Laboratories that run analysers and dispensers need to dose water, 70% ethanol and dilute bleach from a bottle, without the liquid touching anything that cannot be replaced. We need a miniature peristaltic pump, driven by a stepper motor, that screws to the front of an instrument panel. It must prime itself from dry, run either way, and hold the liquid back when stopped. A flush can run at full flow for an hour.

Laboratory staff wearing gloves change the tube, without tools. Whatever touches the liquid is either thrown away or steamed at 121 °C. The outside is wiped with water or ethanol. A version with smoother flow is planned and should share the tooling.

The instrument maker already buys and drives the motor: NEMA 17, 42 mm square, 47.5 mm long, 345 g, 24 V, 0.4 N m at standstill, with a D-shaft 5 mm in diameter and 20 mm long. It hangs through an opening in the panel. The panel takes four M3 screws on a 47 mm square. The instrument's hoses have a 2.4 mm bore.

The maker assembles small fluid devices. One person builds each pump at a bench with hand tools and simple jigs, and tooling must pay back within two years.

| Target or limit | Value |
|---|---|
| Yearly volume | 10,000 |
| Flow of water | at least 150 ml/min |
| Pressure, pumping and at rest | 1.5 bar |
| Room before the panel, closed, with hose connections | 65 wide x 80 high x 26 mm deep |
| Room behind the panel | 55 mm deep |
| Mass with motor | at most 500 g |
| Hand force for any step of a tube change | at most 60 N |
| Factory cost with motor | at most 45 euros |
| Replacement tube set | at most 2 euros |

---

Positions are from the shaft's axis and the motor's mounting face: x right, y up, z forward.

**What the tube asks of everything else**

1. **Tube.** I take a stock thermoplastic rubber tube of 3 mm bore and 1 mm wall. I estimate 0.45 ml a turn, so 400 rpm gives 180 ml/min.

2. **Loads.** I size for 2 bar. Pressure costs little torque: 0.2 MPa x 450 mm³ / 2π = 14 N mm. Flattening the tube costs more. I allow 0.2 N m and 80 N between rotor and track, both estimates to be tested.

**Turning the rollers within 55 mm**

3. **Direct drive.** The motor leaves 7.5 mm behind the panel, too little for a gearhead, and 155 g for the whole head. The rotor therefore sits straight on the shaft.

4. **No front bearing.** An outboard bearing would stand in front of the rotor, where the tube has to be laid on. Whether the shaft can do without it isn't shown yet. With the front bearing taken at the middle of its 8 mm cap, the lever is 18 mm, and 80 x 18 / 12.3 mm³ = 117 MPa, reversed every turn; smooth 303 steel endures about 240, but a press fit can halve that. The motor's front bearing carries about 117 N. Catalogues usually allow motors of this size only about 28 N at 20 mm from the face, which puts 45 N on that bearing. Before release the motor's maker must rate shaft and bearing for 80 N, or the rotor needs a second bearing in the base; then bearing life has to be tested.

5. **Four rollers.** One must always seal, so the concentric track has to exceed the roller pitch. Four rollers need 90 degrees and get 96. Three would need about 126, which cuts each entry ramp from 24 degrees of turn to 9 and makes the torque peaks steeper. The rotor plates have eight axle seats. Neighbouring seats lie 9.8 mm apart, so eight 8 mm rollers also fit for the smoother version.

6. **Rotor.** Two 34 mm plates are centred on the ends of an aluminium hub, which holds them 12.4 mm apart for 12 mm rollers. An M4 set screw bears on the shaft's flat. The shaft's tip meets the front plate, so the rotor finds its own depth, with 0.6 mm behind it.

7. **Rollers.** They are acetal with PTFE on 3 mm steel dowels. A roller turns 4.2 times per rotor turn, so its bore slides at 0.26 m/s. At 80 N on 3 x 10 mm that is 0.7 MPa m/s, but only for about 96 degrees in 360, or 0.19 on average. A groove in the bore stores grease for the long flush.

**Opening the track with a gloved hand**

8. **A swinging block.** A lift-off block needs two latches, each carrying 40 N, and ends up loose on the bench. A block hinged at the left needs one latch and stays on the pump. It opens by 111 degrees and lies on a lug of the base.

9. **A fixed gap.** Sprung rollers would forgive uneven tube walls, but four guides and springs in a 34 mm rotor cost too much. I draw the gap at 1.3 mm. Play of about 0.2 and give of about 0.1 open it to 1.6, or 80% of the two walls as bought. Stretched from 100 to 115 mm, they thin to 1.86 and it is 86%, so the track may have to close further.

10. **A hook that the load closes.** The hinge is 24.5 mm left of the shaft and the catch pin 49.3 mm to the right of the hinge, so the hook carries 80 x 24.5 / 49.3 = 40 N. I size it for 50 N. Its face is undercut by 14 degrees. Friction of 0.15 holds to 8.5 degrees, so the load draws the hook home. A thumbscrew would leave the gap to the user's grip; the hook sets it.

11. **Release.** A finger presses the block down about 0.3 mm, which frees the hook, and the lever's tail is then pulled against its spring with 3 to 5 N. A stud on the tube holder stops the block after 0.7 mm.

**Keeping the tube set cheap**

12. **No cartridge.** A moulded cartridge would be thrown away with every tube. The set is 100 mm of tube and two equal polypropylene fittings, which stand steam. The tube's legs clip into two slots. Below each slot a fork of the holder reaches between the fitting's two flanges, so the rollers can drag the tube through only if a barb lets go. The fork also carries a hose that is tugged downward. The tube's stretch alone would hold a fitting with only about 6 N, and a fitting pulled out can spray ethanol or bleach at up to 1.5 bar. I size the fork for 30 N: each prong then sees 15 x 4.2 / 0.8 mm³ = 79 MPa, about half of what the glass-filled PPS bears. That leaves out the sharp corner at its root, which must get a radius. The flange sees 15 x 1 / 0.68 mm³ = 22 MPa, where polypropylene yields at about 30. The prongs stand 5.8 mm apart, so that the slide which forms the slots can draw out downward.

**Making 10,000 a year**

13. **One compound for five mouldings.** Base, holder, block and both rotor plates are PPS with 40% glass. It is stiff, stands ethanol and takes up hardly any water, while glass-filled nylon swells and softens. Milling these cored shapes from aluminium would spend the cost aim on machine time. PPS is brittle, so no steel pin is pressed into it: pins are slip fits, glued where they must stay.

| Pieces | Made by | What that asks |
|---|---|---|
| Base, holder, block | injection moulding; pin bores of base and block reamed | walls near 2 mm, cored from behind; a slide forms the track, which needs no draft |
| Rotor plates | injection moulding | hub and axle seats in one mould half |
| Fittings | injection moulding | a slide from each end, so no seam crosses a barb's crest |
| Hub, rollers | turning | bore and outside in one chucking |
| Lever | blanking from 3 mm stainless strip | rounded corners; reamed pivot |
| Hinge pin, lever pin | cold heading; clip groove turned | small collars and heads |
| Lever spring | coiling stainless wire | fits over a tongue on the lever |
| Face disc | die cutting PET film | one outline |

Bought: motor, tube, dowels, screws with locking patches, brass insert, E-clip.

**Order of assembly**

1. Set the insert and glue the catch pin into the base; screw the base to the motor.
2. Screw the rear plate to the hub. Add axles, greased rollers, front plate and face disc.
3. Slide the rotor on until it meets the shaft's tip; tighten the set screw between two rollers.
4. Screw on the holder.
5. Lay lever and spring in the block and glue in both pins.
6. Put the block on the base and push the E-clip in from the left.
7. Push the fittings into the tube, clip it in and test the flow.

**Check against the brief**

| Target | Verdict |
|---|---|
| 10,000 a year | processes chosen for it; build by one person to be tried; payback not costed |
| 150 ml/min | to be tested; estimate 180 at 400 rpm |
| 1.5 bar, pumping and at rest | to be tested; depends on the 1.6 mm loaded gap |
| 65 x 80 x 26 mm | met: 58.3 x 72.1 x 23.1 over lever, barbs and rotor |
| 55 mm behind | met: 47.5 |
| 500 g | met: 432 |
| 60 N by hand | to be tested in gloves; no step needs a tool; closing and release estimated at 40 to 48, but near 60 if nothing gives |
| 45 euros | not costed; served by direct drive, one compound and stock dowels |
| 2 euros a set | not costed; served by stock tube and one fitting design |
| Priming, both directions | to be tested |
| One-hour flush | to be tested for wear of rollers and motor bearings, and for motor heat |
| Steam at 121 °C | to be tested on the tube set |
| Ethanol and bleach inside | polypropylene stands both; not shown for the tube, which must be soaked in each |
| Wiping with water or ethanol | PPS, acetal, PET and stainless steel stand both; the face disc's glue is to be tested |
| Panel, motor, hose | met: 47 mm square, NEMA 17 face, barbs for 2.4 mm bore |
| Smoother version | rotor plates met: eight seats; the pump isn't shown, as two or three rollers then squeeze at once. Two at 80 N put 73 N on the hook, sized for 50, and need about 0.4 N m, all the motor has at standstill. It needs a softer tube, then tests of torque and of the load on latch and shaft. One roller covers the set screw, which must be tightened before that roller goes on |

Trade-offs I accept:
- The holder must come off to reach the lower two panel screws.
- The pump takes only tubes with 1 mm walls. Two walls of 0.8 mm just fill the loaded gap of 1.6 mm and would not seal; they would need 8.6 mm rollers.
- Pulled without pressing the block, the latch takes about 12 N.
- Only its own weight holds the open block on the lug, so it is sure to stay open only on an upright panel.

Open points:
- The motor's torque at 400 rpm is below its standstill figure and needs proving against 0.2 N m. If it falls short, the pump must run slower; 150 ml/min takes 333 rpm.
- Bleach belongs in the tube, but a tube change can drip it on the head's metal parts. The instructions must have it wiped off with water at once.
- Pump, tube set and tooling must be costed from quotes before release.
- The motor's shaft and front bearing must be rated for 80 N, or the rotor given a second bearing, as point 4 says.
- A hose pulled forward is not yet held safely. Only the slots' clip resists it, by estimate with 26 N for both legs together. Once a leg is out, its fitting holds by the tube's stretch alone, about 6 N, and can come off and spray. Before release a catch must be worked out that stops this and still lets a gloved hand draw the set out with at most 60 N; the model doesn't have it.
- The forks must be proved by tugging a hose downward under pressure, and the force to clip the set in and draw it out tested against 60 N.
- The forks hold the fittings, not the tube on its barbs. There the grip is still only about 6 N, against the rollers' drag and the pull of 100 mm of tube stretched over a path of about 115 mm. A tube that slips off can spray. Before release this joint must be proved by long runs both ways at 1.5 bar, and the barbs or the tube's length changed if it creeps.

design.py (build123d, millimetres) builds the pieces and their assembly, and ends with product, the parts list, where each made piece names the folder of its shop programs. Its other words: bodies: what moves as one, the first standing still; joins: how the copies of a body hold; joints: a tree, each at 0 in the pose drawn; after: joints that move first; holds_by: the pair that keeps a setting, or hand, or load; stops: copies that meet at the end of a range; springs: their two ends; order: each copy with the way it comes from, and how far; show: about six seconds of the product at work; stands: false if it is held, hung or bolted down; mounted: what a wall, door or bench holds; comes_out: pulls right out; tube: a soft hose that may be pinched shut; part_of: the larger machine; yearly: how many are made in a year; spec: the ratings, loads, sizes and flows of such a product. Part 1 of 2:

FILE: design.py
"""Miniature stepper peristaltic pump with four rollers and a swing-open, latched block."""
from math import acos, atan2, cos, degrees, hypot, radians, sin, tan

from build123d import *


# Head sizes: origin on the shaft at the motor's flange, x right, y up, z toward the front; block closed.
SIDE, CORNER_R, EDGE_R = 57, 5, 4.6
WALL, DRAFT, PLAY = 2, 1, 0.2
PIN_D, RUN = 3, 0.05  # and the play of a pin in its bearing or seat: none is forced into the brittle PPS

# Motor: NEMA 17 face, boss and D shaft
MOTOR_SIDE, MOTOR_L, MOTOR_CORNER_R = 42, 47.5, 5.5
MOTOR_PITCH, BOSS_D, BOSS_H = 31, 22, 2
FRONT_CAP, REAR_CAP = 8, 9
SHAFT_D, SHAFT_L, SHAFT_FLAT, FLAT_L = 5, 20, 2, 15
M3, M3_CLEAR, MOTOR_TAP = 3, 3.4, 5
SHROUD_W, SHROUD_H, SHROUD_L, SHROUD_WALL, SHROUD_INSET = 16.4, 7.5, 11, 1.1, 1.5
HEADER_W, HEADER_H, HEADER_L, HEADER_PITCH = SHROUD_W - 2 * SHROUD_WALL, SHROUD_H - SHROUD_WALL, 7, 2

# Base
BASE_T, RECESS_R = 8, 18.5
PANEL_PITCH, PANEL_D, PANEL_BORE_D, PANEL_SEAT = 47, 4.1, 6.1, 3  # for M3 screws into the instrument's panel
RIB_W, GUIDE_W, GUIDE_H, GUIDE_L = 1.5, 1.2, 1.5, 28
BLOCK_LEAD, LEVER_LEAD = 0.5, 0.8  # lead-ins, for block and lever sag on their pins as they swing shut
BASE_EDGE = SIDE / 2 - BASE_T * tan(radians(DRAFT))
NOTCH_W, NOTCH_H = 8.4, 2
LUG_W, LUG_H, LUG_FOOT = 2.8, 3, -16  # stops the open block
SUNK_HEAD_D, SUNK_HEAD_H, SUNK_L = 5.5, 1.65, 12
SUNK_LAND = SUNK_HEAD_H - (SUNK_HEAD_D - M3) / 2
INSERT_D, INSERT_L = 4, 5
CATCH, CATCH_Z, CATCH_L = (24.8, -17.4), 1.5, 16  # the catch pin lies between two blind holes

# Rotor: the shaft's tip seats in the cap and holds the rear disc 0.6 off the base's floor
DISC_D, DISC_T, DISC_Z = 34, 3.9, 2.6
CAP_T, CAP_CHAMFER, CAP_RIM = 4.2, 2.2, 1.8
FACE_D, FACE_T = 27.5, 0.2
ROLLERS, ROLLER_D, ROLLER_L, ROLLER_R, ROLLER_BORE = 4, 8, 12, 12.8, PIN_D + RUN
GREASE_D, GREASE_W = 3.8, 2
AXLE_L, AXLE_SEAT, PILOT_D = 18, 3.1, 2.2  # each axle lies between two floors, which leave room for the longest ISO 2338 pin
DISC_FRONT = DISC_Z + DISC_T
CAP_Z = DISC_FRONT + ROLLER_L + 2 * PLAY
HUB_D, HUB_SEAT, BREAK = 15, SHAFT_L - CAP_Z, 0.3
HUB_Z = DISC_FRONT - HUB_SEAT
HUB_L = SHAFT_L - HUB_Z
SET_SCREW_D, SET_SCREW_L = 4, 5
M2, M2_CORE, M2_CLEAR, M2_BORE_D, M2_L, M2_WEB = 2, 1.6, 2.4, 4.4, 5, 1.2  # two screws hold each disc to the hub
ROTOR_SCREWS = [(-5.2, 0), (5.2, 0)]

# Pump tube, 3 x 1, and its fittings. About 0.45 ml a turn: 180 ml/min at 400 rpm.
TUBE_D, TUBE_BORE, TUBE_X, TUBE_Z, TUBE_RISE, TUBE_END = 5, 3, 17.2, 14, 0.5, -30.2
FLANGE_D, FLANGE_T, FLANGE_PITCH, WAIST_D = 8, 0.9, 3.2, 3.8
INNER_BARB = (2.6, 3.9, 3.5, 8, 5)  # tip, crest, neck, length, cone; the tube is stretched over crest and neck
OUTER_BARB = (2.1, 3, 2.3, 9.3, 4.8)  # for hose of 2.4 bore
INNER_BORE, OUTER_BORE = 1.7, 1.2
FITTING_DROP = FLANGE_PITCH + FLANGE_T + OUTER_BARB[3]

# Holder
HOLDER_FRONT, HOLDER_TOP, SADDLE_TOP, ARCH_R, HOLDER_EDGE_R = 20.6, -10.5, -12.5, 18.7, 0.6
SEAT_D, MOUTH_W = 5.6, 4.3  # at the lower end, where the tube is 5.6 across over its barb; 5 and 3.7 at the top
FLARE_W, FLARE_L = 5.5, 8  # the barb passes the mouth
FORK_W, FORK_SLOT, FORK_L = 8.8, 5.8, 10  # the slide that forms the tube's seat passes between the prongs
HOLDER_SCREW, SCREW_L, SCREW_BORE_D, SCREW_SEAT = (0, -23.5), 16, 6.8, 18
STUD, STUD_D, OVERTRAVEL = (23.7, 17.3), 5, 0.7

# Block: play and sag open the gap over a roller to 1.6 under load, 0.8 of the tube's two walls; the tube is then 8.2 wide.
# Tubes with walls of 0.8 get the same squeeze from rollers of 8.6.
GAP, TRACK_W = 1.3, 9.2
BLOCK_REAR, BLOCK_FRONT, LEG_R = BASE_T + PLAY, 21.4, 4
HINGE = (LEG_R - SIDE / 2, -4.2)
PIVOT = (-HINGE[0], HINGE[1])
TRACK_R = ROLLER_R + ROLLER_D / 2 + GAP
TRACK_ARC, RAMP_END, LIP_H, LIP_FRONT, WINDOW_R = 96, (20.6, 6.5), 0.5, 19.6, 18.1
SLIT_X, SLIT_Z, SLIT_W = 22.5, 13.2, 0.6
HINGE_D, PIN_END, PIN_TOP, PIN_FLOOR, COLLAR_D, COLLAR_T = 4, 0.3, 18.5, 19, 5, 1.2
CLIP_D, CLIP_T, CLIP_MOUTH, GROOVE_D, GROOVE_W = 7, 0.6, 2.8, 3.2, 0.65  # DIN 6799 3.2
GROOVE_Z = NOTCH_H - PLAY - CLIP_T

# Latch lever, about its pivot
LEVER_T, LEVER_Z, LEVER_SWING = 3, 10.2, 15
LEVER_OUT, LEVER_IN, TAIL_IN, TAIL_END, SHOULDER, EYE_R = 5.3, -1.8, 1.7, -33, 18.7, 3.2
HOOK_RAKE, HOOK_W, RAMP_START, RAMP_R = 14, 4.4, -26, 21  # the rake is steeper than the angle of friction: the load draws the hook home
TOE_OUT, TOE_TOP, SPRING_ARM = 1.9, 29.6, 26.2
TONGUE_L, TONGUE_W, TONGUE_TIP = 5, 3.9, 2  # it fills the spring's bore and keeps the spring captive
PIVOT_D, PIVOT_HEAD_D, PIVOT_HEAD_T = 3.5, 4.4, 1.2
SPRING_D, SPRING_WIRE, SPRING_COILS, SPRING_L, SPRING_FREE, CRADLE_L = 6, 0.5, 9, 15, 24.5, 3
REBATE_Z = LEVER_Z + LEVER_T + PLAY / 2
HOOK_ROOM_Z = REBATE_Z + 0.6
SPRING_AT = (PIVOT[0] + LEVER_IN - SPRING_L, PIVOT[1] + SPRING_ARM, LEVER_Z + LEVER_T / 2)

# The block swings by OPEN from the base's lug to where the hook holds it; pressed on to SHUT, its free leg meets the stud.
OPEN = 111
UNHOOKED = OPEN + 0.3  # pressed so far into the tube, it lets the undercut hook pass the catch pin
SHUT = OPEN + degrees(OVERTRAVEL / (PIVOT[0] - HINGE[0]))

UP, ON_MOTOR = (Align.CENTER, Align.CENTER, Align.MIN), (Align.CENTER, Align.MIN, Align.MAX)


def polar(r, angle):
    return r * cos(radians(angle)), r * sin(radians(angle))


def bore(at, d, start, end, draft=0):
    """Takes a hole of diameter d at height start, narrowing toward end, out of the part being built."""
    rise = abs(end - start)
    with Locations(*[Location((*p, start), (0 if end > start else 180, 0, 0)) for p in at]):
        if draft:
            Cone(d / 2, d / 2 - rise * tan(radians(draft)), rise, align=UP, mode=Mode.SUBTRACT)
        else:
            Cylinder(d / 2, rise, align=UP, mode=Mode.SUBTRACT)


def square(pitch):
    return [(x * pitch / 2, y * pitch / 2) for x in (-1, 1) for y in (-1, 1)]


def base_hollow():
    """The coring behind the base's face, and the notch through which the E-clip goes on."""
    with BuildPart() as hollow:
        with BuildSketch() as plan:
            Rectangle(SIDE - 2 * WALL, SIDE - 2 * WALL)
            Circle(RECESS_R + WALL, mode=Mode.SUBTRACT)
            with Locations(*square(PANEL_PITCH)):
                Circle(PANEL_BORE_D / 2 + WALL, mode=Mode.SUBTRACT)
            with Locations(*square(MOTOR_PITCH), CATCH):
                Circle(PIN_D / 2 + WALL, mode=Mode.SUBTRACT)
            with Locations(HOLDER_SCREW):
                Circle(INSERT_D, mode=Mode.SUBTRACT)
            with Locations(HINGE):
                Rectangle(SIDE / 4, HINGE_D + 2 * RIB_W, mode=Mode.SUBTRACT)
            fillet(plan.vertices(), 0.6)
        extrude(amount=BASE_T - WALL, taper=DRAFT)
        with Locations((HINGE[0] - 0.4, HINGE[1], 0)):
            Box(NOTCH_W, NOTCH_W, NOTCH_H, align=UP)
    return hollow.part


def land(x):
    """The point at x on the side of the open block."""
    lean = radians(OPEN - 90)
    return x, HINGE[1] + ((x - HINGE[0]) * sin(lean) - LEG_R) / cos(lean)


def base_lead_in():
    """A chamfer on that part of the base's edge which the block sweeps over."""
    with BuildPart() as lead:
        with BuildSketch(Plane.XY.offset(BASE_T - BLOCK_LEAD)):
            Polygon((-SIDE, HINGE[1]), (0, HINGE[1]), (0, GUIDE_L / 2 + 1), (SIDE, GUIDE_L / 2 + 1), (SIDE, SIDE), (-SIDE, SIDE), align=None)
        extrude(amount=BLOCK_LEAD)
        with BuildSketch(Plane.XY.offset(BASE_T - BLOCK_LEAD - PLAY)):
            RectangleRounded(2 * (BASE_EDGE + PLAY), 2 * (BASE_EDGE + PLAY), CORNER_R)
        extrude(amount=2 * BLOCK_LEAD, taper=45, mode=Mode.SUBTRACT)
    return lead.part


def base_guide():
    """The rib that keeps the lever from sagging; the lever rides up its upper end and its inner edge."""
    with BuildPart() as guide:
        Box(GUIDE_W, GUIDE_L, GUIDE_H, align=UP)
        top = guide.faces().sort_by(Axis.Z)[-1]
        chamfer(top.edges().sort_by(Axis.X)[0], GUIDE_W - 0.5, LEVER_LEAD, reference=top)
        with BuildSketch(Plane.YZ), Locations((GUIDE_L / 2, GUIDE_H)):
            Polygon((-4 * LEVER_LEAD, 0), (0, -LEVER_LEAD), (0, 0), align=None)
        extrude(amount=GUIDE_W, both=True, mode=Mode.SUBTRACT)
    return guide.part


def make_base():
    hollow, lead_in, guide = base_hollow(), base_lead_in(), base_guide()
    with BuildPart() as base:
        with BuildSketch():
            RectangleRounded(SIDE, SIDE, CORNER_R)
        extrude(amount=BASE_T, taper=DRAFT)
        with Locations((BASE_EDGE - GUIDE_W / 2, 0, BASE_T)):
            add(guide)
        with BuildSketch(Plane.XY.offset(BASE_T)):  # the lug
            Polygon((-BASE_EDGE, LUG_FOOT), (LUG_W - BASE_EDGE, LUG_FOOT), land(LUG_W - BASE_EDGE), land(-BASE_EDGE), align=None)
        extrude(amount=LUG_H)
        add([hollow, lead_in], mode=Mode.SUBTRACT)
        bore([(0, 0)], 2 * RECESS_R, BASE_T, BOSS_H, DRAFT)
        bore([(0, 0)], BOSS_D + 0.1, 0, BOSS_H)  # NEMA 17 boss
        bore(square(PANEL_PITCH), PANEL_BORE_D, BASE_T, PANEL_SEAT, DRAFT)
        bore(square(PANEL_PITCH), PANEL_D, 0, PANEL_SEAT)
        bore(square(MOTOR_PITCH), M3_CLEAR + 0.1, BASE_T, 0, DRAFT / 2)  # NEMA 17 screws
        bore(square(MOTOR_PITCH), SUNK_HEAD_D + 2 * PLAY, BASE_T, BASE_T - SUNK_LAND)
        bore(square(MOTOR_PITCH), SUNK_HEAD_D + 2 * PLAY, BASE_T - SUNK_LAND, BASE_T - 2, 45)
        bore([HINGE], HINGE_D, 0, BASE_T)
        bore([CATCH], PIN_D + RUN, BASE_T, CATCH_Z)
        bore([HOLDER_SCREW], INSERT_D, BASE_T, BASE_T - INSERT_L - 1, DRAFT / 2)
        bore([HOLDER_SCREW], M3_CLEAR, 0, BASE_T)
    return base.part


def holder_relief():
    """What lies above the holder."""
    with BuildPart() as relief:
        with BuildSketch(Plane.XY.offset(BASE_T)):
            with Locations((0, HOLDER_TOP)):
                Rectangle(SIDE + 2, SIDE, align=(Align.CENTER, Align.MIN))
            with Locations((0, SADDLE_TOP)):
                Rectangle(2 * TUBE_X, SIDE, align=(Align.CENTER, Align.MIN))
            Circle(ARCH_R)
        extrude(amount=HOLDER_FRONT - BASE_T + 1)
    return relief.part


def tube_seats():
    """Two keyholes that widen downward, so that the tube is not pinched on its barbs."""
    depth = HOLDER_FRONT - TUBE_Z + 1
    with BuildPart() as seats:
        with BuildSketch(Plane.XZ.offset(SIDE / 2)), Locations((-TUBE_X, TUBE_Z), (TUBE_X, TUBE_Z)):
            Circle(SEAT_D / 2)
            Rectangle(MOUTH_W, depth, align=(Align.CENTER, Align.MIN))
        extrude(amount=SIDE / 2 + HOLDER_TOP, dir=(0, 1, 0), taper=DRAFT)
        with BuildSketch(Plane.XY.offset(TUBE_Z)), Locations((-TUBE_X, -SIDE / 2), (TUBE_X, -SIDE / 2)):
            Trapezoid(FLARE_W, FLARE_L, 84, align=(Align.CENTER, Align.MIN))
        extrude(amount=depth - 0.5)
    return seats.part


def holder_hollow():
    """The coring of the holder from behind, and the rebates for the lever's hook and the base's lug."""
    height, seat_wall = SIDE / 2 + HOLDER_TOP, TUBE_D / 2 + WALL
    with BuildPart() as hollow:
        with BuildSketch(Plane.XY.offset(BASE_T)):
            RectangleRounded(SIDE - 2 * WALL, SIDE - 2 * WALL, CORNER_R - WALL)
            split(bisect_by=Plane.XZ.offset(WALL - HOLDER_TOP))
            Circle(ARCH_R + WALL, mode=Mode.SUBTRACT)
            with Locations((-TUBE_X, 0), (TUBE_X, 0)):
                Rectangle(2 * seat_wall, SIDE, mode=Mode.SUBTRACT)
            with Locations(HOLDER_SCREW):
                Rectangle(SCREW_BORE_D + 3, height, mode=Mode.SUBTRACT)
            with Locations(CATCH):
                Rectangle(2 * LEG_R, PIN_D + 3, mode=Mode.SUBTRACT)
        extrude(amount=HOLDER_FRONT - BASE_T - 3, taper=DRAFT)
        with BuildSketch(Plane.XY.offset(BASE_T)):
            with Locations((TUBE_X + seat_wall, HOLDER_TOP - height / 2)):
                Rectangle(2 * LEG_R, height + 2, align=(Align.MIN, Align.CENTER))
        extrude(amount=HOOK_ROOM_Z - BASE_T, taper=DRAFT)
        with BuildSketch(Plane.YZ.offset(TUBE_X + seat_wall + PLAY)), Locations((HOLDER_TOP, HOOK_ROOM_Z)):  # leads the lever in
            Polygon((0, LEVER_LEAD), (-WALL, -PLAY), (0, -PLAY), align=None)
        extrude(amount=2 * LEG_R - 1)
        with BuildSketch(Plane.XY.offset(BASE_T)):
            with Locations((LUG_W - BASE_EDGE + 2 * PLAY, LUG_FOOT - 2 * PLAY)):
                Rectangle(2 * LUG_W, 2 * LEG_R, align=(Align.MAX, Align.MIN))
        extrude(amount=LUG_H + 2 * PLAY, taper=DRAFT)
    return hollow.part


def holder_forks():
    """A fork under each of the tube's seats. Its prongs reach between the fitting's flanges, so that the holder carries a tug on the hose."""
    foot, shelf, back = TUBE_END - FLANGE_PITCH + PLAY, TUBE_END - FLANGE_T - 2 * PLAY, TUBE_Z - FLANGE_D / 2 - PLAY
    with BuildPart() as forks:
        with BuildSketch(Plane.XY.offset(BASE_T)), Locations((-TUBE_X, foot), (TUBE_X, foot)):
            Rectangle(FORK_W, 0.5 - SIDE / 2 - foot, align=(Align.CENTER, Align.MIN))  # runs 0.5 into the holder's wall
        extrude(amount=FORK_L, taper=DRAFT)
        with BuildSketch(Plane.XY.offset(back)), Locations((-TUBE_X, foot), (TUBE_X, foot)):
            Rectangle(FORK_SLOT, SIDE / 2)
        extrude(amount=FORK_L, mode=Mode.SUBTRACT)
        with BuildSketch(Plane.XY.offset(BASE_T + FORK_L)), Locations((0, shelf)):  # room for the upper flanges
            Rectangle(SIDE, SIDE / 2, align=(Align.CENTER, Align.MIN))
        extrude(amount=BASE_T + FORK_L - back, dir=(0, 0, -1), taper=DRAFT, mode=Mode.SUBTRACT)
    return forks.part


def make_holder():
    relief, seats, hollow, forks = holder_relief(), tube_seats(), holder_hollow(), holder_forks()
    with BuildPart() as holder:
        with BuildSketch(Plane.XY.offset(BASE_T)):
            RectangleRounded(SIDE, SIDE, CORNER_R)
        extrude(amount=HOLDER_FRONT - BASE_T, taper=DRAFT)
        add([relief, seats], mode=Mode.SUBTRACT)
        fillet(holder.edges().group_by(Axis.Z)[-1], HOLDER_EDGE_R)
        with BuildSketch(Plane.XZ):
            with Locations((0, HOLDER_FRONT)):
                RectangleRounded(SIDE, SIDE, EDGE_R, align=(Align.CENTER, Align.MAX))  # rounds the two bosses
        extrude(amount=SIDE, both=True, mode=Mode.INTERSECT)
        add(hollow, mode=Mode.SUBTRACT)
        with Locations(Location((STUD[0], HOLDER_TOP, STUD[1]), (-90, 0, 0))):
            Cone(STUD_D / 2, STUD_D / 2 - 0.3, PIVOT[1] - LEG_R - OVERTRAVEL - HOLDER_TOP, align=UP)
        fillet(holder.edges().sort_by(Axis.Y)[-1], 0.4)
        add(forks)
        bore([HOLDER_SCREW], SCREW_BORE_D, HOLDER_FRONT, SCREW_SEAT, DRAFT)
        bore([HOLDER_SCREW], M3_CLEAR + 0.2, BASE_T, SCREW_SEAT, DRAFT / 2)
        bore([CATCH], PIN_D + 0.1, HOOK_ROOM_Z, CATCH_Z + CATCH_L + 0.5)  # the catch pin's tip keeps the holder from turning
    return holder.part


def track_line():
    """From right to left: a long ramp, the concentric track, and a ramp."""
    with BuildLine() as line:
        arc = CenterArc((0, 0), TRACK_R, 90 - TRACK_ARC / 2, TRACK_ARC)
        TangentArc(arc @ 0, RAMP_END, tangent=-(arc % 0))
        TangentArc(arc @ 1, (-RAMP_END[0], RAMP_END[1]), tangent=arc % 1)
    return line.wire()


def track_opening():
    """The arch under the block: the track, and room for the tube's legs."""
    track, (x, y) = track_line(), RAMP_END
    foot = x + SIDE * tan(radians(DRAFT))
    with BuildSketch() as opening:
        with BuildLine():
            add(track)
            Polyline((x, y), (foot, y - SIDE), (-foot, y - SIDE), (-x, y))
        make_face()
    return opening.sketch


def block_arch():
    """The room under the block as far as its front wall. Two lips with sloping flanks centre the tube and leave it room to spread."""
    opening, path = track_opening(), track_line().trim(0.08, 0.92)
    with BuildPart() as arch:
        extrude(Pos(0, 0, BLOCK_REAR) * opening, amount=LIP_FRONT - BLOCK_REAR, dir=(0, 0, 1))
        for side, land in ((-1, 0.3), (1, 1)):  # the rear lip's back slopes too, and rides on to the base
            with BuildSketch(Plane(path @ 0, (0, 0, 1), -(path % 0))), Locations((TUBE_Z + side * (TRACK_W / 2 + LIP_H + land / 2), 0)):
                Trapezoid(land + 4 * LIP_H, 2 * LIP_H, 45)
            sweep(path=path, mode=Mode.SUBTRACT)
    return arch.part


def block_hollow():
    """The coring of the block from behind, the spring's cradle, and the rebate for the lever."""
    x, y, z = SPRING_AT
    floor, shoulder, swing = BLOCK_FRONT - WALL, PIVOT[1] + SHOULDER + 0.6, radians(LEVER_SWING)
    stop = [(PIVOT[0] + LEVER_IN / cos(swing) - (h - PIVOT[1]) * tan(swing) - 0.1, h) for h in (shoulder, RAMP_END[1] - 1)]
    track_wall = offset(track_opening(), WALL, kind=Kind.INTERSECTION)
    legs = Pos(0, HINGE[1] + LEG_R - 0.6 - SIDE / 2) * Rectangle(SIDE, SIDE)
    bearer = Pos(HINGE[0], HINGE[1] + LEG_R * tan(radians(OPEN / 2)) + 0.2) * Rectangle(2 * LEG_R, WALL)  # where the open block lies on the lug
    ribs = [Pos(side * (x - RIB_W / 2), SIDE / 2) * Rectangle(RIB_W, SIDE / 2) for side in (-1, 1)]
    cradle = Pos(x + (CRADLE_L - 1) / 2, y) * Rectangle(CRADLE_L + 1, 2 * SPRING_D)
    with BuildPart() as hollow:
        with BuildSketch(Plane.XY.offset(BLOCK_REAR)):
            RectangleRounded(SIDE - 2 * WALL, SIDE - 2 * WALL, CORNER_R - WALL)
        extrude(amount=floor - BLOCK_REAR, taper=DRAFT)
        fillet(hollow.edges().group_by(Axis.Z)[-1], EDGE_R - WALL)
        for wall in (track_wall, legs, bearer, *ribs, cradle):
            extrude(Pos(0, 0, floor) * wall, amount=floor - BLOCK_REAR, dir=(0, 0, -1), taper=DRAFT, mode=Mode.SUBTRACT)
        with BuildSketch(Plane((x, y, z), (0, 1, 0), (1, 0, -tan(radians(DRAFT / 2))))):  # the spring's cradle
            Circle(SPRING_D / 2 + PLAY)
            Rectangle(SPRING_D + 2 * PLAY, SPRING_D + PLAY, align=(Align.CENTER, Align.MAX))
            Trapezoid(SPRING_D - 1.5, floor - z - 0.5, 90 - DRAFT, align=(Align.CENTER, Align.MIN))
        extrude(amount=CRADLE_L + 1)
        with BuildSketch(Plane.XY.offset(BLOCK_REAR)):  # its slanted wall stops the lever
            Polygon(*stop, (stop[1][0], HOLDER_TOP), (SIDE / 2 + 1, HOLDER_TOP), (SIDE / 2 + 1, shoulder), align=None)
        extrude(amount=REBATE_Z - BLOCK_REAR, taper=DRAFT)
    return hollow.part


def make_block():
    hollow, arch, depth = block_hollow(), block_arch(), BLOCK_FRONT - BLOCK_REAR
    flank = degrees(atan2(PIVOT[1], PIVOT[0]) + acos((WINDOW_R + LEG_R - 0.3) / hypot(*PIVOT)))
    top = Vector(polar(WINDOW_R, flank))
    half = [top + Vector(polar(SIDE / 2, flank - 90)), top]
    with BuildPart() as block:
        with BuildSketch(Plane.XY.offset(BLOCK_REAR)):
            RectangleRounded(SIDE, SIDE, CORNER_R)
        extrude(amount=depth, taper=DRAFT)
        fillet(block.edges().group_by(Axis.Z)[-1], EDGE_R)
        with BuildSketch(Plane.XY.offset(BLOCK_REAR)):  # two legs with round ends
            with Locations((0, HINGE[1])):
                Rectangle(SIDE, SIDE, align=(Align.CENTER, Align.MIN))
            with Locations(HINGE, PIVOT):
                Circle(LEG_R)
        extrude(amount=depth, taper=DRAFT, mode=Mode.INTERSECT)
        with BuildSketch(Plane.XY.offset(LIP_FRONT)) as window:  # the front wall clears the rotor's cap
            Circle(WINDOW_R)
            Polygon(*half, *[(-p.X, p.Y) for p in reversed(half)], align=None)
        extrude(amount=BLOCK_FRONT - LIP_FRONT, mode=Mode.SUBTRACT)
        with BuildSketch(Plane.XY.offset(BLOCK_FRONT)):  # its edge is bevelled
            add(window.sketch_local)
            offset(amount=ARCH_R - WINDOW_R)
        extrude(amount=WINDOW_R - ARCH_R, taper=45, mode=Mode.SUBTRACT)
        add([arch, hollow], mode=Mode.SUBTRACT)
        fillet(block.edges().sort_by_distance((*RAMP_END, LEVER_Z))[0], 0.5)  # the tube passes this end of the track
        bore([HINGE], HINGE_D, BLOCK_REAR, PIN_FLOOR)
        bore([HINGE], COLLAR_D + PLAY, BLOCK_REAR, BASE_T + COLLAR_T)
        bore([PIVOT], PIN_D, BLOCK_REAR, PIN_FLOOR)
        with Locations((SLIT_X, SIDE / 2, SLIT_Z)):
            Box(SLIT_W, SLIT_W, depth, align=UP, mode=Mode.SUBTRACT)  # a fine slit in the top runs out into the rounded edge
    return block.part


def make_lever():
    pin_x, pin_y = CATCH[0] - PIVOT[0], CATCH[1] - PIVOT[1]
    seat = lambda x: (x, pin_y - PIN_D / 2 / cos(radians(HOOK_RAKE)) - (x - pin_x) * tan(radians(HOOK_RAKE)))
    throat, tip, back = pin_x + PIN_D / 2 + PLAY, LEVER_IN - TONGUE_L, SPRING_ARM + TONGUE_W / 2
    with BuildPart() as lever:
        with BuildSketch() as plan:
            with BuildLine():
                Polyline((TAIL_IN, RAMP_START), (TAIL_IN, TAIL_END), (LEVER_OUT, TAIL_END), (LEVER_OUT, SHOULDER - 1.4), (LEVER_OUT - 1.4, SHOULDER),
                         (TOE_OUT, SHOULDER), (TOE_OUT, TOE_TOP), (LEVER_IN, TOE_TOP),  # the toe rests inside the block's wall
                         (LEVER_IN, back), (tip, back), (tip, back - TONGUE_TIP), (LEVER_IN, back - TONGUE_W),  # the spring's tongue
                         (LEVER_IN, seat(pin_x)[1] + HOOK_W), (throat, seat(pin_x)[1] + HOOK_W), seat(throat), seat(LEVER_IN))
                RadiusArc(seat(LEVER_IN), (TAIL_IN, RAMP_START), RAMP_R)  # rides over the catch pin
            make_face()
            fillet(plan.vertices().filter_by(lambda v: abs(v.X - throat) < 0.01), PIN_D / 2)
            fillet(plan.vertices().group_by(Axis.Y)[0], 1.2)
            fillet(plan.vertices().group_by(Axis.X)[0], 0.8)
            for corner, radius in ((seat(LEVER_IN), 0.4), ((LEVER_IN, TOE_TOP), 0.5), ((TOE_OUT, TOE_TOP), 2.5)):
                fillet(plan.vertices().sort_by_distance((*corner, 0))[0], radius)
            Circle(EYE_R)
        extrude(amount=LEVER_T)
        Hole(PIVOT_D / 2)
    return lever.part


def turned(*profile):
    """A round piece from its (radius, z) corners."""
    with BuildPart() as piece:
        with BuildSketch(Plane.XZ):
            Polygon(*profile, align=None)
        revolve(axis=Axis.Z)
    return piece.part


def hinge_pin_profile():
    """Its collar seats in the block, which sets its depth, and bears on the base, which holds the block clear of it."""
    r, neck, collar, top = (HINGE_D - RUN) / 2, GROOVE_D / 2, COLLAR_D / 2, BASE_T + COLLAR_T
    return [(0, PIN_END), (r - BREAK, PIN_END), (r, PIN_END + BREAK), (r, GROOVE_Z), (neck, GROOVE_Z), (neck, GROOVE_Z + GROOVE_W), (r, GROOVE_Z + GROOVE_W),
            (r, BASE_T), (collar, BASE_T), (collar, top), (r, top), (r, PIN_TOP - BREAK), (r - BREAK, PIN_TOP), (0, PIN_TOP)]


def make_hinge_pin():
    return turned(*hinge_pin_profile())


def lever_pin_profile():
    """Its shoulder seats on the block and leaves the lever free."""
    r, journal, shoulder = (PIN_D - RUN) / 2, (PIVOT_D - RUN) / 2, LEVER_T + PLAY
    tip = shoulder + PIN_TOP - REBATE_Z
    return [(0, -PIVOT_HEAD_T), (PIVOT_HEAD_D / 2, -PIVOT_HEAD_T), (PIVOT_HEAD_D / 2, 0), (journal, 0), (journal, shoulder),
            (r, shoulder), (r, tip - BREAK), (r - BREAK, tip), (0, tip)]


def make_lever_pin():
    return turned(*lever_pin_profile())


def make_spring():
    with BuildPart() as spring:
        Cylinder(SPRING_D / 2, SPRING_L, align=UP)
        Hole(SPRING_D / 2 - SPRING_WIRE)
    return spring.part


def axle_holes():
    """Eight places, for four rollers or eight."""
    return [polar(ROLLER_R, i * 180 / ROLLERS) for i in range(2 * ROLLERS)]


ROLLER_AT = axle_holes()[1::2]


def disc_coring(thickness):
    """Pockets between the axles' seats."""
    with BuildPart() as coring:
        with BuildSketch(), PolarLocations(ROLLER_R - 0.8, 2 * ROLLERS, 90 / ROLLERS):
            SlotOverall(5.6, 3.4)
        extrude(amount=thickness - WALL, taper=DRAFT)
    return coring.part


def make_rotor_disc():
    coring = disc_coring(DISC_T)
    with BuildPart() as disc:
        Cone(DISC_D / 2 - DISC_T * tan(radians(DRAFT)), DISC_D / 2, DISC_T, align=UP)
        add(coring, mode=Mode.SUBTRACT)
        with BuildSketch():  # takes the screws' heads
            SlotCenterPoint((0, 0), ROTOR_SCREWS[1], M2_BORE_D)
        extrude(amount=DISC_T - HUB_SEAT - M2_WEB, taper=DRAFT, mode=Mode.SUBTRACT)
        bore([(0, 0)], HUB_D, DISC_T, DISC_T - HUB_SEAT, DRAFT / 2)
        bore([(0, 0)], SHAFT_D + 0.5, 0, DISC_T, DRAFT)
        bore(ROTOR_SCREWS, M2_CLEAR, DISC_T, 0)
        bore(axle_holes(), PILOT_D, DISC_T, 0, DRAFT)
        bore(axle_holes(), PIN_D + RUN, DISC_T, DISC_T - AXLE_SEAT)
    return disc.part


def make_rotor_cap():
    coring = disc_coring(CAP_T)
    with BuildPart() as cap:
        Cone(DISC_D / 2, DISC_D / 2 - CAP_T * tan(radians(DRAFT)), CAP_T, align=UP)
        chamfer(cap.edges().sort_by(Axis.Z)[-1], CAP_CHAMFER, CAP_T - CAP_RIM, reference=cap.faces().sort_by(Axis.Z)[-1])
        add(coring, mode=Mode.SUBTRACT)
        bore([(0, 0)], HUB_D, 0, HUB_SEAT, DRAFT / 2)
        bore(ROTOR_SCREWS, M2_CLEAR, 0, CAP_T)
        bore(ROTOR_SCREWS, M2_BORE_D, CAP_T, HUB_SEAT + M2_WEB, DRAFT)
        bore(axle_holes(), PIN_D + RUN, 0, AXLE_SEAT)
        bore([(0, 0)], FACE_D + 2 * PLAY, CAP_T, CAP_T - FACE_T)
    return cap.part


def make_face_disc():
    with BuildPart() as disc:
        Cylinder(FACE_D / 2, FACE_T, align=UP)
    return disc.part


def make_hub():
    """Its ends centre and space the two discs, which are screwed to them."""
    with BuildPart() as hub:
        Cylinder((HUB_D - RUN) / 2, HUB_L, align=UP)
        chamfer(hub.edges().filter_by(GeomType.CIRCLE), BREAK)
        Hole(SHAFT_D / 2)
        bore(ROTOR_SCREWS, M2_CORE, 0, HUB_L)
        bore(ROTOR_SCREWS, M2, 0, M2_L)
        bore(ROTOR_SCREWS, M2, HUB_L, HUB_L - M2_L)
        with Locations(Location((0, 0, HUB_L / 2), (-90, 0, 0))):
            Cylinder(SET_SCREW_D / 2, HUB_D, align=UP, mode=Mode.SUBTRACT)  # M4
    return hub.part


def make_roller():
    with BuildPart() as roller:
        Cylinder(ROLLER_D / 2, ROLLER_L, align=UP)
        chamfer(roller.edges().filter_by(GeomType.CIRCLE), BREAK)
        Hole(ROLLER_BORE / 2)
        bore([(0, 0)], GREASE_D, (ROLLER_L - GREASE_W) / 2, (ROLLER_L + GREASE_W) / 2)  # stores grease
    return roller.part


def make_tube():
    with BuildPart() as tube:
        with BuildLine():
            Line((-TUBE_X, TUBE_END), (-TUBE_X, TUBE_RISE))
            CenterArc((0, TUBE_RISE), TUBE_X, 180, -180)
            Line((TUBE_X, TUBE_RISE), (TUBE_X, TUBE_END))
        with BuildSketch(Plane.XZ.offset(-TUBE_END)):
            with Locations((-TUBE_X, 0)):
                Circle(TUBE_D / 2)
                Circle(TUBE_BORE / 2, mode=Mode.SUBTRACT)
        sweep()
    return tube.part


def make_fitting():
    """A reducing barb with two flanges; z = 0 is the face on which the pump tube ends."""
    flange, waist, under = FLANGE_D / 2, WAIST_D / 2, -FLANGE_PITCH - FLANGE_T
    tip, crest, neck, length, cone = INNER_BARB
    upper = [(INNER_BORE / 2, length), (tip / 2, length), (crest / 2, length - cone), (neck / 2, length - cone), (neck / 2, 0)]
    flanges = [(flange, -0.1), (flange, 0.1 - FLANGE_T), (waist, -FLANGE_T), (waist, -FLANGE_PITCH), (flange, -FLANGE_PITCH - 0.1), (flange, under + 0.1), (waist, under)]
    tip, crest, neck, length, cone = OUTER_BARB
    lower = [(neck / 2, under - 2.5), (neck / 2, cone - FITTING_DROP), (crest / 2, cone - FITTING_DROP), (tip / 2, -FITTING_DROP), (OUTER_BORE / 2, -FITTING_DROP)]
    return turned(*upper, *flanges, *lower, (OUTER_BORE / 2 - 0.05, under - 1), (INNER_BORE / 2 - 0.1, under))


def make_motor_caps():
    with BuildPart() as caps:
        for z, length in ((-FRONT_CAP, FRONT_CAP), (-MOTOR_L, REAR_CAP)):
            with BuildSketch(Plane.XY.offset(z)):
                RectangleRounded(MOTOR_SIDE, MOTOR_SIDE, MOTOR_CORNER_R)
            extrude(amount=length)
        chamfer(caps.edges().group_by(Axis.Z)[0], 0.6)
        Cylinder(BOSS_D / 2, BOSS_H, align=UP)
        bore([(0, 0)], SHAFT_D + PLAY, BOSS_H, 1 - FRONT_CAP)
        bore(square(MOTOR_PITCH), M3, 0, -MOTOR_TAP)
        bore(square(MOTOR_PITCH), 6, -MOTOR_L, 1.2 - MOTOR_L)  # seats of the case screws
    return caps.part


def make_motor_stator():
    with BuildPart() as stator:
        with BuildSketch(Plane.XY.offset(-FRONT_CAP)):
            RectangleRounded(MOTOR_SIDE, MOTOR_SIDE, MOTOR_CORNER_R)
            with PolarLocations(MOTOR_SIDE / 2 + 3.5, 4):
                Circle(4, mode=Mode.SUBTRACT)  # a flute along each side
        extrude(amount=FRONT_CAP + REAR_CAP - MOTOR_L)
    return stator.part


def make_motor_shaft():
    with BuildPart() as shaft:
        with Locations((0, 0, 1.2 - FRONT_CAP)):
            Cylinder(SHAFT_D / 2, SHAFT_L + FRONT_CAP - 1.2, align=UP)
        chamfer(shaft.edges().sort_by(Axis.Z)[-1], BREAK)
        with Locations((0, SHAFT_FLAT + SHAFT_D / 2, SHAFT_L - FLAT_L)):
            Box(SHAFT_D, SHAFT_D, FLAT_L, align=UP, mode=Mode.SUBTRACT)
    return shaft.part


def make_motor_shroud():
    with BuildPart() as shroud:
        Box(SHROUD_W, SHROUD_H, SHROUD_L, align=ON_MOTOR)
        fillet(shroud.edges().filter_by(Axis.X).group_by(Axis.Y)[-1].sort_by(Axis.Z)[0], 2)
        Box(HEADER_W, HEADER_H, HEADER_L, align=ON_MOTOR, mode=Mode.SUBTRACT)
    return shroud.part


def make_motor_header():
    with BuildPart() as header:
        Box(HEADER_W, HEADER_H, HEADER_L, align=ON_MOTOR)
        with Locations((0, 1.8, 0)):
            Box(HEADER_W - 1.2, HEADER_H - 2.4, HEADER_L - 1.5, align=ON_MOTOR, mode=Mode.SUBTRACT)
            Box(HEADER_W / 2, HEADER_H, HEADER_L - 2.5, align=ON_MOTOR, mode=Mode.SUBTRACT)  # keys the plug
            Box(HEADER_W, 1, 2, align=ON_MOTOR, mode=Mode.SUBTRACT)  # catches the plug
        Box(HEADER_W - 4.4, 1, HEADER_L, align=ON_MOTOR, mode=Mode.SUBTRACT)  # leaves two feet
    return header.part


def make_motor_pins():
    with BuildPart() as pins:
        with Locations((0, 3.8, 1.5 - HEADER_L)), GridLocations(HEADER_PITCH, 0, 6, 1):
            Box(0.5, 0.5, HEADER_L - 2, align=UP)
    return pins.part


def make_motor_screw():
    r = M3 / 2
    with BuildPart() as screw:
        add(turned((0, -SUNK_L), (r - BREAK, -SUNK_L), (r, BREAK - SUNK_L), (r, -SUNK_HEAD_H), (SUNK_HEAD_D / 2, -SUNK_LAND), (SUNK_HEAD_D / 2, 0), (0, 0)))
        for turn in (45, 135):
            with Locations(Rot(0, 0, turn)):
                Box(3.2, 0.7, 2, mode=Mode.SUBTRACT)  # cross recess
    return screw.part


def make_pan_screw(d, length, head_d, head_h):
    with BuildPart() as screw:
        Cylinder(head_d / 2, head_h, align=UP)
        fillet(screw.edges().sort_by(Axis.Z)[-1], 0.55 * head_h)
        with Locations((0, 0, -length)):
            Cylinder(d / 2, length, align=UP)
        for turn in (0, 90):
            with Locations(Location((0, 0, head_h), (0, 0, turn))):
                Box(0.6 * head_d, d / 4, 1.1 * head_h, mode=Mode.SUBTRACT)  # cross recess
    return screw.part


def make_set_screw():
    with BuildPart() as screw:
        with Locations((0, 0, -SET_SCREW_L)):
            Cylinder(SET_SCREW_D / 2, SET_SCREW_L, align=UP)
        chamfer(screw.edges().sort_by(Axis.Z)[0], 0.45)
        with BuildSketch():
            RegularPolygon(1, 6, major_radius=False)
        extrude(amount=-1.6, mode=Mode.SUBTRACT)
    return screw.part


def make_insert():
    return turned((M3 / 2, -INSERT_L), (INSERT_D / 2, -INSERT_L), (INSERT_D / 2, 0), (M3 / 2, 0))


def make_dowel(length):
    with BuildPart() as dowel:
        Cylinder(PIN_D / 2, length, align=UP)
        chamfer(dowel.edges().filter_by(GeomType.CIRCLE), BREAK)
    return dowel.part


def make_clip():
    with BuildPart() as clip:
        with BuildSketch():
            Circle(CLIP_D / 2)
            Circle(GROOVE_D / 2, mode=Mode.SUBTRACT)
            Rectangle(CLIP_D, CLIP_MOUTH, align=(Align.MIN, Align.CENTER), mode=Mode.SUBTRACT)
        extrude(amount=CLIP_T)
    return clip.part

# Places: the head faces -y, and the fittings' tips reach down to z = 0.
HEAD = Location((0, 0, FITTING_DROP - TUBE_END), (90, 0, 0))
SWUNG = HEAD * Pos(*HINGE) * Rot(0, 0, OPEN) * Pos(-HINGE[0], -HINGE[1])
LEVER = SWUNG * Pos(*PIVOT, LEVER_Z)
SOCKET = HEAD * Pos(0, MOTOR_SIDE / 2, SHROUD_INSET + SHROUD_L - MOTOR_L)

if __name__ == "__main__":
    roller, axle, fitting, screw = make_roller(), make_dowel(AXLE_L), make_fitting(), make_motor_screw()
    rotor_screw = make_pan_screw(M2, M2_L, 4, 1.6)
    assembly = Compound(children=[
        HEAD * make_base(),  # Base-1
        HEAD * Pos(*HOLDER_SCREW, BASE_T) * make_insert(),  # Insert-1
        HEAD * Pos(*CATCH, CATCH_Z) * make_dowel(CATCH_L),  # Catch pin-1
        HEAD * make_motor_caps(),  # Motor caps-1
        HEAD * make_motor_stator(),  # Motor stator-1
        HEAD * make_motor_shaft(),  # Motor shaft-1
        SOCKET * make_motor_shroud(),  # Motor shroud-1
        SOCKET * make_motor_header(),  # Motor header-1
        SOCKET * make_motor_pins(),  # Motor pins-1
        *[HEAD * Pos(*p, BASE_T - PLAY) * screw for p in square(MOTOR_PITCH)],  # Motor screw
        HEAD * Pos(0, 0, DISC_Z) * make_rotor_disc(),  # Rotor disc-1
        HEAD * Pos(0, 0, HUB_Z) * make_hub(),  # Hub-1
        HEAD * Pos(0, SHAFT_FLAT + SET_SCREW_L, HUB_Z + HUB_L / 2) * Rot(-90, 0, 0) * make_set_screw(),  # Set screw-1
        *[HEAD * Pos(*p, DISC_FRONT - AXLE_SEAT) * axle for p in ROLLER_AT],  # Axle
        *[HEAD * Pos(*p, DISC_FRONT + PLAY) * roller for p in ROLLER_AT],  # Roller
        HEAD * Pos(0, 0, CAP_Z) * make_rotor_cap(),  # Rotor cap-1
        *[HEAD * Pos(*p, z) * Rot(turn, 0, 0) * rotor_screw for z, turn in ((HUB_Z - M2_WEB, 180), (SHAFT_L + M2_WEB, 0)) for p in ROTOR_SCREWS],  # Rotor screw
        HEAD * Pos(0, 0, CAP_Z + CAP_T - FACE_T) * make_face_disc(),  # Face disc-1
        HEAD * make_holder(),  # Holder-1
        HEAD * Pos(*HOLDER_SCREW, SCREW_SEAT) * make_pan_screw(M3, SCREW_L, 5.6, 2.4),  # Holder screw-1
        SWUNG * make_block(),  # Block-1
        SWUNG * Pos(*HINGE) * make_hinge_pin(),  # Hinge pin-1
        HEAD * Pos(*HINGE, GROOVE_Z) * make_clip(),  # E-clip-1
        LEVER * make_lever(),  # Lever-1
        LEVER * Pos(0, 0, -PLAY / 2) * make_lever_pin(),  # Lever pin-1
        SWUNG * Pos(*SPRING_AT) * Rot(0, 90, 0) * make_spring(),  # Lever spring-1
        HEAD * Pos(0, 0, TUBE_Z) * make_tube(),  # Pump tube-1
        *[HEAD * Pos(x, TUBE_END, TUBE_Z) * Rot(-90, 0, 0) * fitting for x in (-TUBE_X, TUBE_X)],  # Fitting
    ])


def at(frame, x=0, y=0, z=0):
    return list((frame * Pos(x, y, z)).position)


def copies(name, count):
    return [f"{name}-{i + 1}" for i in range(count)]


def made(name, material, finish, **more):
    return {name: {"folder": name.lower().replace(" ", "_"), "material": material, "finish": finish, **more}}


MOTOR = "NEMA 17 stepper motor 42 x 47.5, D shaft 5 x 20, M3 holes 5 deep, 24 V 1.1 A 10 W, 0.4 N m, with six-pin header"
FRONT, BACK = [0, -1, 0], [0, 1, 0]
TUBE_TOP = at(HEAD, 0, TUBE_X + TUBE_RISE + TUBE_D / 2, TUBE_Z)
TUBE_OUT = 15  # drawn so far forward, the tube is clear of the head
BLOCK_TOP = at(SWUNG, 20, SIDE / 2, TUBE_Z)

product = {
    "name": "Miniature stepper peristaltic pump",
    "yearly": 10000,
    "pieces": {
        **made("Base", "PPS-GF40", "black plastic"),
        **made("Holder", "PPS-GF40", "black plastic"),
        **made("Block", "PPS-GF40", "black plastic"),
        **made("Rotor disc", "PPS-GF40", "black plastic"),
        **made("Rotor cap", "PPS-GF40", "black plastic"),
        **made("Face disc", "PET", "#0878f0 plastic"),
        **made("Hub", "aluminium 6061-T6", "black anodised aluminium",
               threads=[{"male": False, "d": SET_SCREW_D, "pitch": 0.7, "from": [0, HUB_D / 2, HUB_L / 2], "to": [0, SHAFT_D / 2, HUB_L / 2]},
                        *[{"male": False, "d": M2, "pitch": 0.4, "from": [*p, a], "to": [*p, b]} for p in ROTOR_SCREWS for a, b in ((0, M2_L), (HUB_L, HUB_L - M2_L))]]),
        **made("Roller", "acetal (POM)", "white plastic"),  # the bearing grade with PTFE; its pocket is filled with grease
        **made("Lever", "stainless steel 304", "stainless steel"),
        **made("Lever pin", "stainless steel 304", "stainless steel"),
        **made("Lever spring", "stainless steel 304", "stainless steel"),
        **made("Hinge pin", "stainless steel 304", "stainless steel"),
        **made("Fitting", "PP medical", "clear"),
        "Pump tube": {"bought": "peristaltic pump tubing, TPE, bore 3, wall 1, cut to 100, fitted stretched", "material": "TPE", "finish": "#f6e2b8 plastic", "grams": 1.2, "tube": TUBE_D},
        "Motor caps": {"bought": MOTOR, "material": "die-cast aluminium", "finish": "aluminium", "grams": 55,
                       "threads": [{"male": False, "d": M3, "pitch": 0.5, "from": [*p, 0], "to": [*p, -MOTOR_TAP]} for p in square(MOTOR_PITCH)]},
        "Motor stator": {"bought": MOTOR, "material": "laminated steel", "finish": "black paint", "grams": 285},
        "Motor shaft": {"bought": MOTOR, "material": "stainless steel 303", "finish": "ground steel", "grams": 4},
        "Motor shroud": {"bought": MOTOR, "material": "PA6", "finish": "#b4b4a0 plastic", "grams": 0.8},
        "Motor header": {"bought": MOTOR, "material": "PA6", "finish": "white plastic", "grams": 0.3},
        "Motor pins": {"bought": MOTOR, "material": "brass", "finish": "tin", "grams": 0.06},
        "Motor screw": {"bought": "countersunk cross-head screw ISO 7046 M3 x 12, A2, with nylon locking patch", "material": "stainless steel 304", "finish": "stainless steel", "grams": 0.7,
                        "threads": [{"male": True, "d": M3, "pitch": 0.5, "from": [0, 0, -1.7], "to": [0, 0, -SUNK_L]}]},
        "Holder screw": {"bought": "ISO7045 M3x16", "finish": "stainless steel"},  # with a nylon locking patch
        "Rotor screw": {"bought": "ISO7045 M2x5", "finish": "stainless steel"},  # with a nylon locking patch
        "Set screw": {"bought": "ISO4026 M4x5"},  # with a nylon locking patch
        "Insert": {"bought": "INSERT M3x5"},
        "Catch pin": {"bought": "ISO2338 3x16", "material": "stainless steel 303", "finish": "stainless steel"},
        "Axle": {"bought": "ISO2338 3x18", "material": "stainless steel 303", "finish": "stainless steel"},
        "E-clip": {"bought": "DIN6799 3.2"},
    },
    "bodies": {
        "frame": ["Base-1"],
        "rotor": ["Motor shaft-1", "Hub-1", "Set screw-1", "Rotor disc-1", "Rotor cap-1", "Face disc-1", *copies("Rotor screw", 4), *copies("Axle", ROLLERS)],
        **{name.lower(): [name] for name in copies("Roller", ROLLERS)},
        "block": ["Block-1", "Hinge pin-1", "E-clip-1", "Lever pin-1", "Lever spring-1"],
        "lever": ["Lever-1"],
        "tube": ["Pump tube-1"],
        **{name.lower(): [name] for name in copies("Fitting", 2)},
    },
    "joins": [
        ["Insert-1", "Base-1", "press"],  # pressed in hot, so that the plastic flows into its knurl
        ["Face disc-1", "Rotor cap-1", "glue"], ["E-clip-1", "Hinge pin-1", "snap"],
        ["Catch pin-1", "Base-1", "glue"], ["Hinge pin-1", "Block-1", "glue"], ["Lever pin-1", "Block-1", "glue"],  # epoxy; the load lies across the pins
    ],
    "joints": [
        {"name": "rotor", "type": "hinge", "on": "frame", "moves": "rotor", "at": at(HEAD), "axis": BACK},
        *[{"name": f"roller {i + 1}", "type": "hinge", "on": "rotor", "moves": f"roller-{i + 1}", "at": at(HEAD, *p, TUBE_Z), "axis": BACK} for i, p in enumerate(ROLLER_AT)],
        {"name": "block", "type": "hinge", "on": "frame", "moves": "block", "at": at(HEAD, *HINGE, BASE_T), "axis": BACK, "range": [0, SHUT],
         "after": {"latch": LEVER_SWING}, "holds_by": ["Lever-1", "Catch pin-1"]},  # the latch is pulled only to open; on closing it rides over the pin
        {"name": "latch", "type": "hinge", "on": "block", "moves": "lever", "at": at(LEVER), "axis": FRONT, "range": [0, LEVER_SWING],
         "after": {"block": UNHOOKED}},  # a finger on the block takes the tube's load off the hook
        {"name": "tube", "type": "slide", "on": "frame", "moves": "tube", "at": at(HEAD, 0, 0, TUBE_Z), "axis": FRONT, "range": [0, TUBE_OUT],
         "comes_out": True, "holds_by": ["Pump tube-1", "Holder-1"]},  # the loop bends over the cap
        *[{"name": f"fitting {i + 1}", "type": "slide", "on": "tube", "moves": f"fitting-{i + 1}", "at": at(HEAD, x, TUBE_END, TUBE_Z), "axis": [0, 0, -1], "range": [0, INNER_BARB[3]],
           "after": {"tube": TUBE_OUT}, "comes_out": True, "holds_by": [f"Fitting-{i + 1}", "Pump tube-1"]} for i, x in enumerate((-TUBE_X, TUBE_X))],
    ],
    "stops": [
        {"joint": "block", "at": 0, "between": ["Block-1", "Base-1"]},
        {"joint": "block", "at": SHUT, "between": ["Block-1", "Holder-1"]},
        {"joint": "latch", "at": 0, "between": ["Lever-1", "Block-1"]},
        {"joint": "latch", "at": LEVER_SWING, "between": ["Lever-1", "Block-1"]},
        {"joint": "tube", "at": 0, "between": ["Pump tube-1", "Holder-1"]},
        *[{"joint": f"fitting {i + 1}", "at": 0, "between": [name, "Pump tube-1"]} for i, name in enumerate(copies("Fitting", 2))],
    ],
    "springs": [{"copy": "Lever spring-1", "from": ["block", at(SWUNG, *SPRING_AT)], "to": ["lever", at(SWUNG * Pos(SPRING_L, 0), *SPRING_AT)]}],
    "order": [
        {"put": ["Motor caps-1", "Motor stator-1", "Motor shaft-1", "Motor shroud-1", "Motor header-1", "Motor pins-1"]},
        {"group": "base", "steps": [{"put": ["Base-1"]}, {"put": ["Insert-1", "Catch pin-1"], "from": FRONT, "travel": 12}]},
        {"put": ["@base"], "from": FRONT, "travel": 25},
        {"put": copies("Motor screw", 4), "from": FRONT, "travel": 16},
        {"group": "rotor", "steps": [
            {"put": ["Rotor disc-1"]},
            {"put": ["Hub-1"], "from": FRONT, "travel": 8},
            {"put": ["Rotor screw-1", "Rotor screw-2"], "from": BACK, "travel": 10},
            {"put": copies("Axle", ROLLERS), "from": FRONT, "travel": 20},
            {"put": copies("Roller", ROLLERS), "from": FRONT, "travel": 18},
            {"put": ["Rotor cap-1"], "from": FRONT, "travel": 8},
            {"put": ["Rotor screw-3", "Rotor screw-4"], "from": FRONT, "travel": 10},
            {"put": ["Face disc-1"], "from": FRONT, "travel": 5}]},
        {"put": ["@rotor"], "from": FRONT, "travel": 22},  # until the cap meets the shaft's tip
        {"put": ["Set screw-1"], "from": [0, 0, 1], "travel": 30},  # between two rollers
        {"put": ["Holder-1"], "from": FRONT, "travel": 20},
        {"put": ["Holder screw-1"], "from": FRONT, "travel": 24},
        {"group": "latch", "steps": [{"put": ["Lever-1"]}, {"put": ["Lever spring-1"], "from": [-cos(radians(OPEN)), 0, -sin(radians(OPEN))], "travel": 8}]},
        {"group": "block", "steps": [
            {"put": ["Block-1"]},
            {"put": ["@latch"], "from": BACK, "travel": 10},
            {"put": ["Lever pin-1", "Hinge pin-1"], "from": BACK, "travel": 14}]},
        {"put": ["@block"], "from": FRONT, "travel": 25},
        {"put": ["E-clip-1"], "from": [-1, 0, 0], "travel": 12},
        {"group": "tube set", "steps": [{"put": ["Pump tube-1"]}, {"put": copies("Fitting", 2), "from": [0, 0, -1], "travel": 10}]},
        {"put": ["@tube set"], "from": FRONT, "travel": 16},
    ],
    "show": [
        {"move": {"latch": LEVER_SWING}, "seconds": 0.3},
        {"move": {"block": SHUT}, "seconds": 1.1},
        {"move": {"latch": 0}, "seconds": 0.3},
        {"move": {"block": OPEN}, "seconds": 0.1},
        {"move": {"rotor": 720, **{f"roller {i + 1}": -720 * (2 * ROLLER_R / ROLLER_D + 1) for i in range(ROLLERS)}}, "seconds": 3, "steady": True},  # the tube turns the rollers
        {"move": {"block": SHUT}, "seconds": 0.1},
        {"move": {"latch": LEVER_SWING}, "seconds": 0.3},
        {"move": {"block": 0}, "seconds": 1},
        {"move": {"latch": 0}, "seconds": 0.3},
    ],
    "stands": False,
    "mounted": ["Base-1"],
    "part_of": "laboratory analyser",
    "spec": {
        "grams": 432, "volts": 24, "watts": 10, "rpm": 400, "bar": 2, "range_c": [0, 40],
        "mates": [["Base-1", "NEMA 17"], ["Base-1", f"holes {PANEL_PITCH}"]],
        "wetted": ["Pump tube-1", *copies("Fitting", 2)], "meets": ["water", "ethanol", "bleach"],
        "flows": [{"of": "water", "bar": 2, "in": at(HEAD, -TUBE_X, TUBE_END - FITTING_DROP + 1, TUBE_Z), "out": at(HEAD, TUBE_X, TUBE_END - FITTING_DROP + 1, TUBE_Z),
                   "open": {"block": 0}, "shut": {"block": OPEN}, "bore": 1}],  # shut by the rollers' pinch, which moves on as they turn
        "loads": [{"in": "Pump tube-1", "bar": 2}, {"joint": "rotor", "newton_metres": 0.2}, {"joint": "latch", "newtons": 30}, {"joint": "block", "newtons": 50},
                  {"on": "Hub-1", "newtons": 80, "way": [0, 0, -1], "at": at(HEAD, 0, HUB_D / 2, TUBE_Z)},  # the rollers' pinch, which the motor's bearings carry
                  {"on": "Catch pin-1", "newtons": 50, "way": [0, 0, 1], "at": at(HEAD, *CATCH, LEVER_Z + LEVER_T / 2)},  # the squeezed tube pulls on the hook
                  {"on": "Holder-1", "newtons": 50, "way": [0, 0, -1], "at": at(HEAD, STUD[0], PIVOT[1] - LEG_R - OVERTRAVEL, STUD[1])},  # the block, pressed shut
                  *[{"on": "Holder-1", "newtons": 15, "way": [0, 0, -1], "at": at(HEAD, TUBE_X + side * (FORK_W + FORK_SLOT) / 4, TUBE_END - FLANGE_T - 2 * PLAY, TUBE_Z)}
                    for side in (-1, 1)]],  # a tugged hose pulls on both prongs of its fork
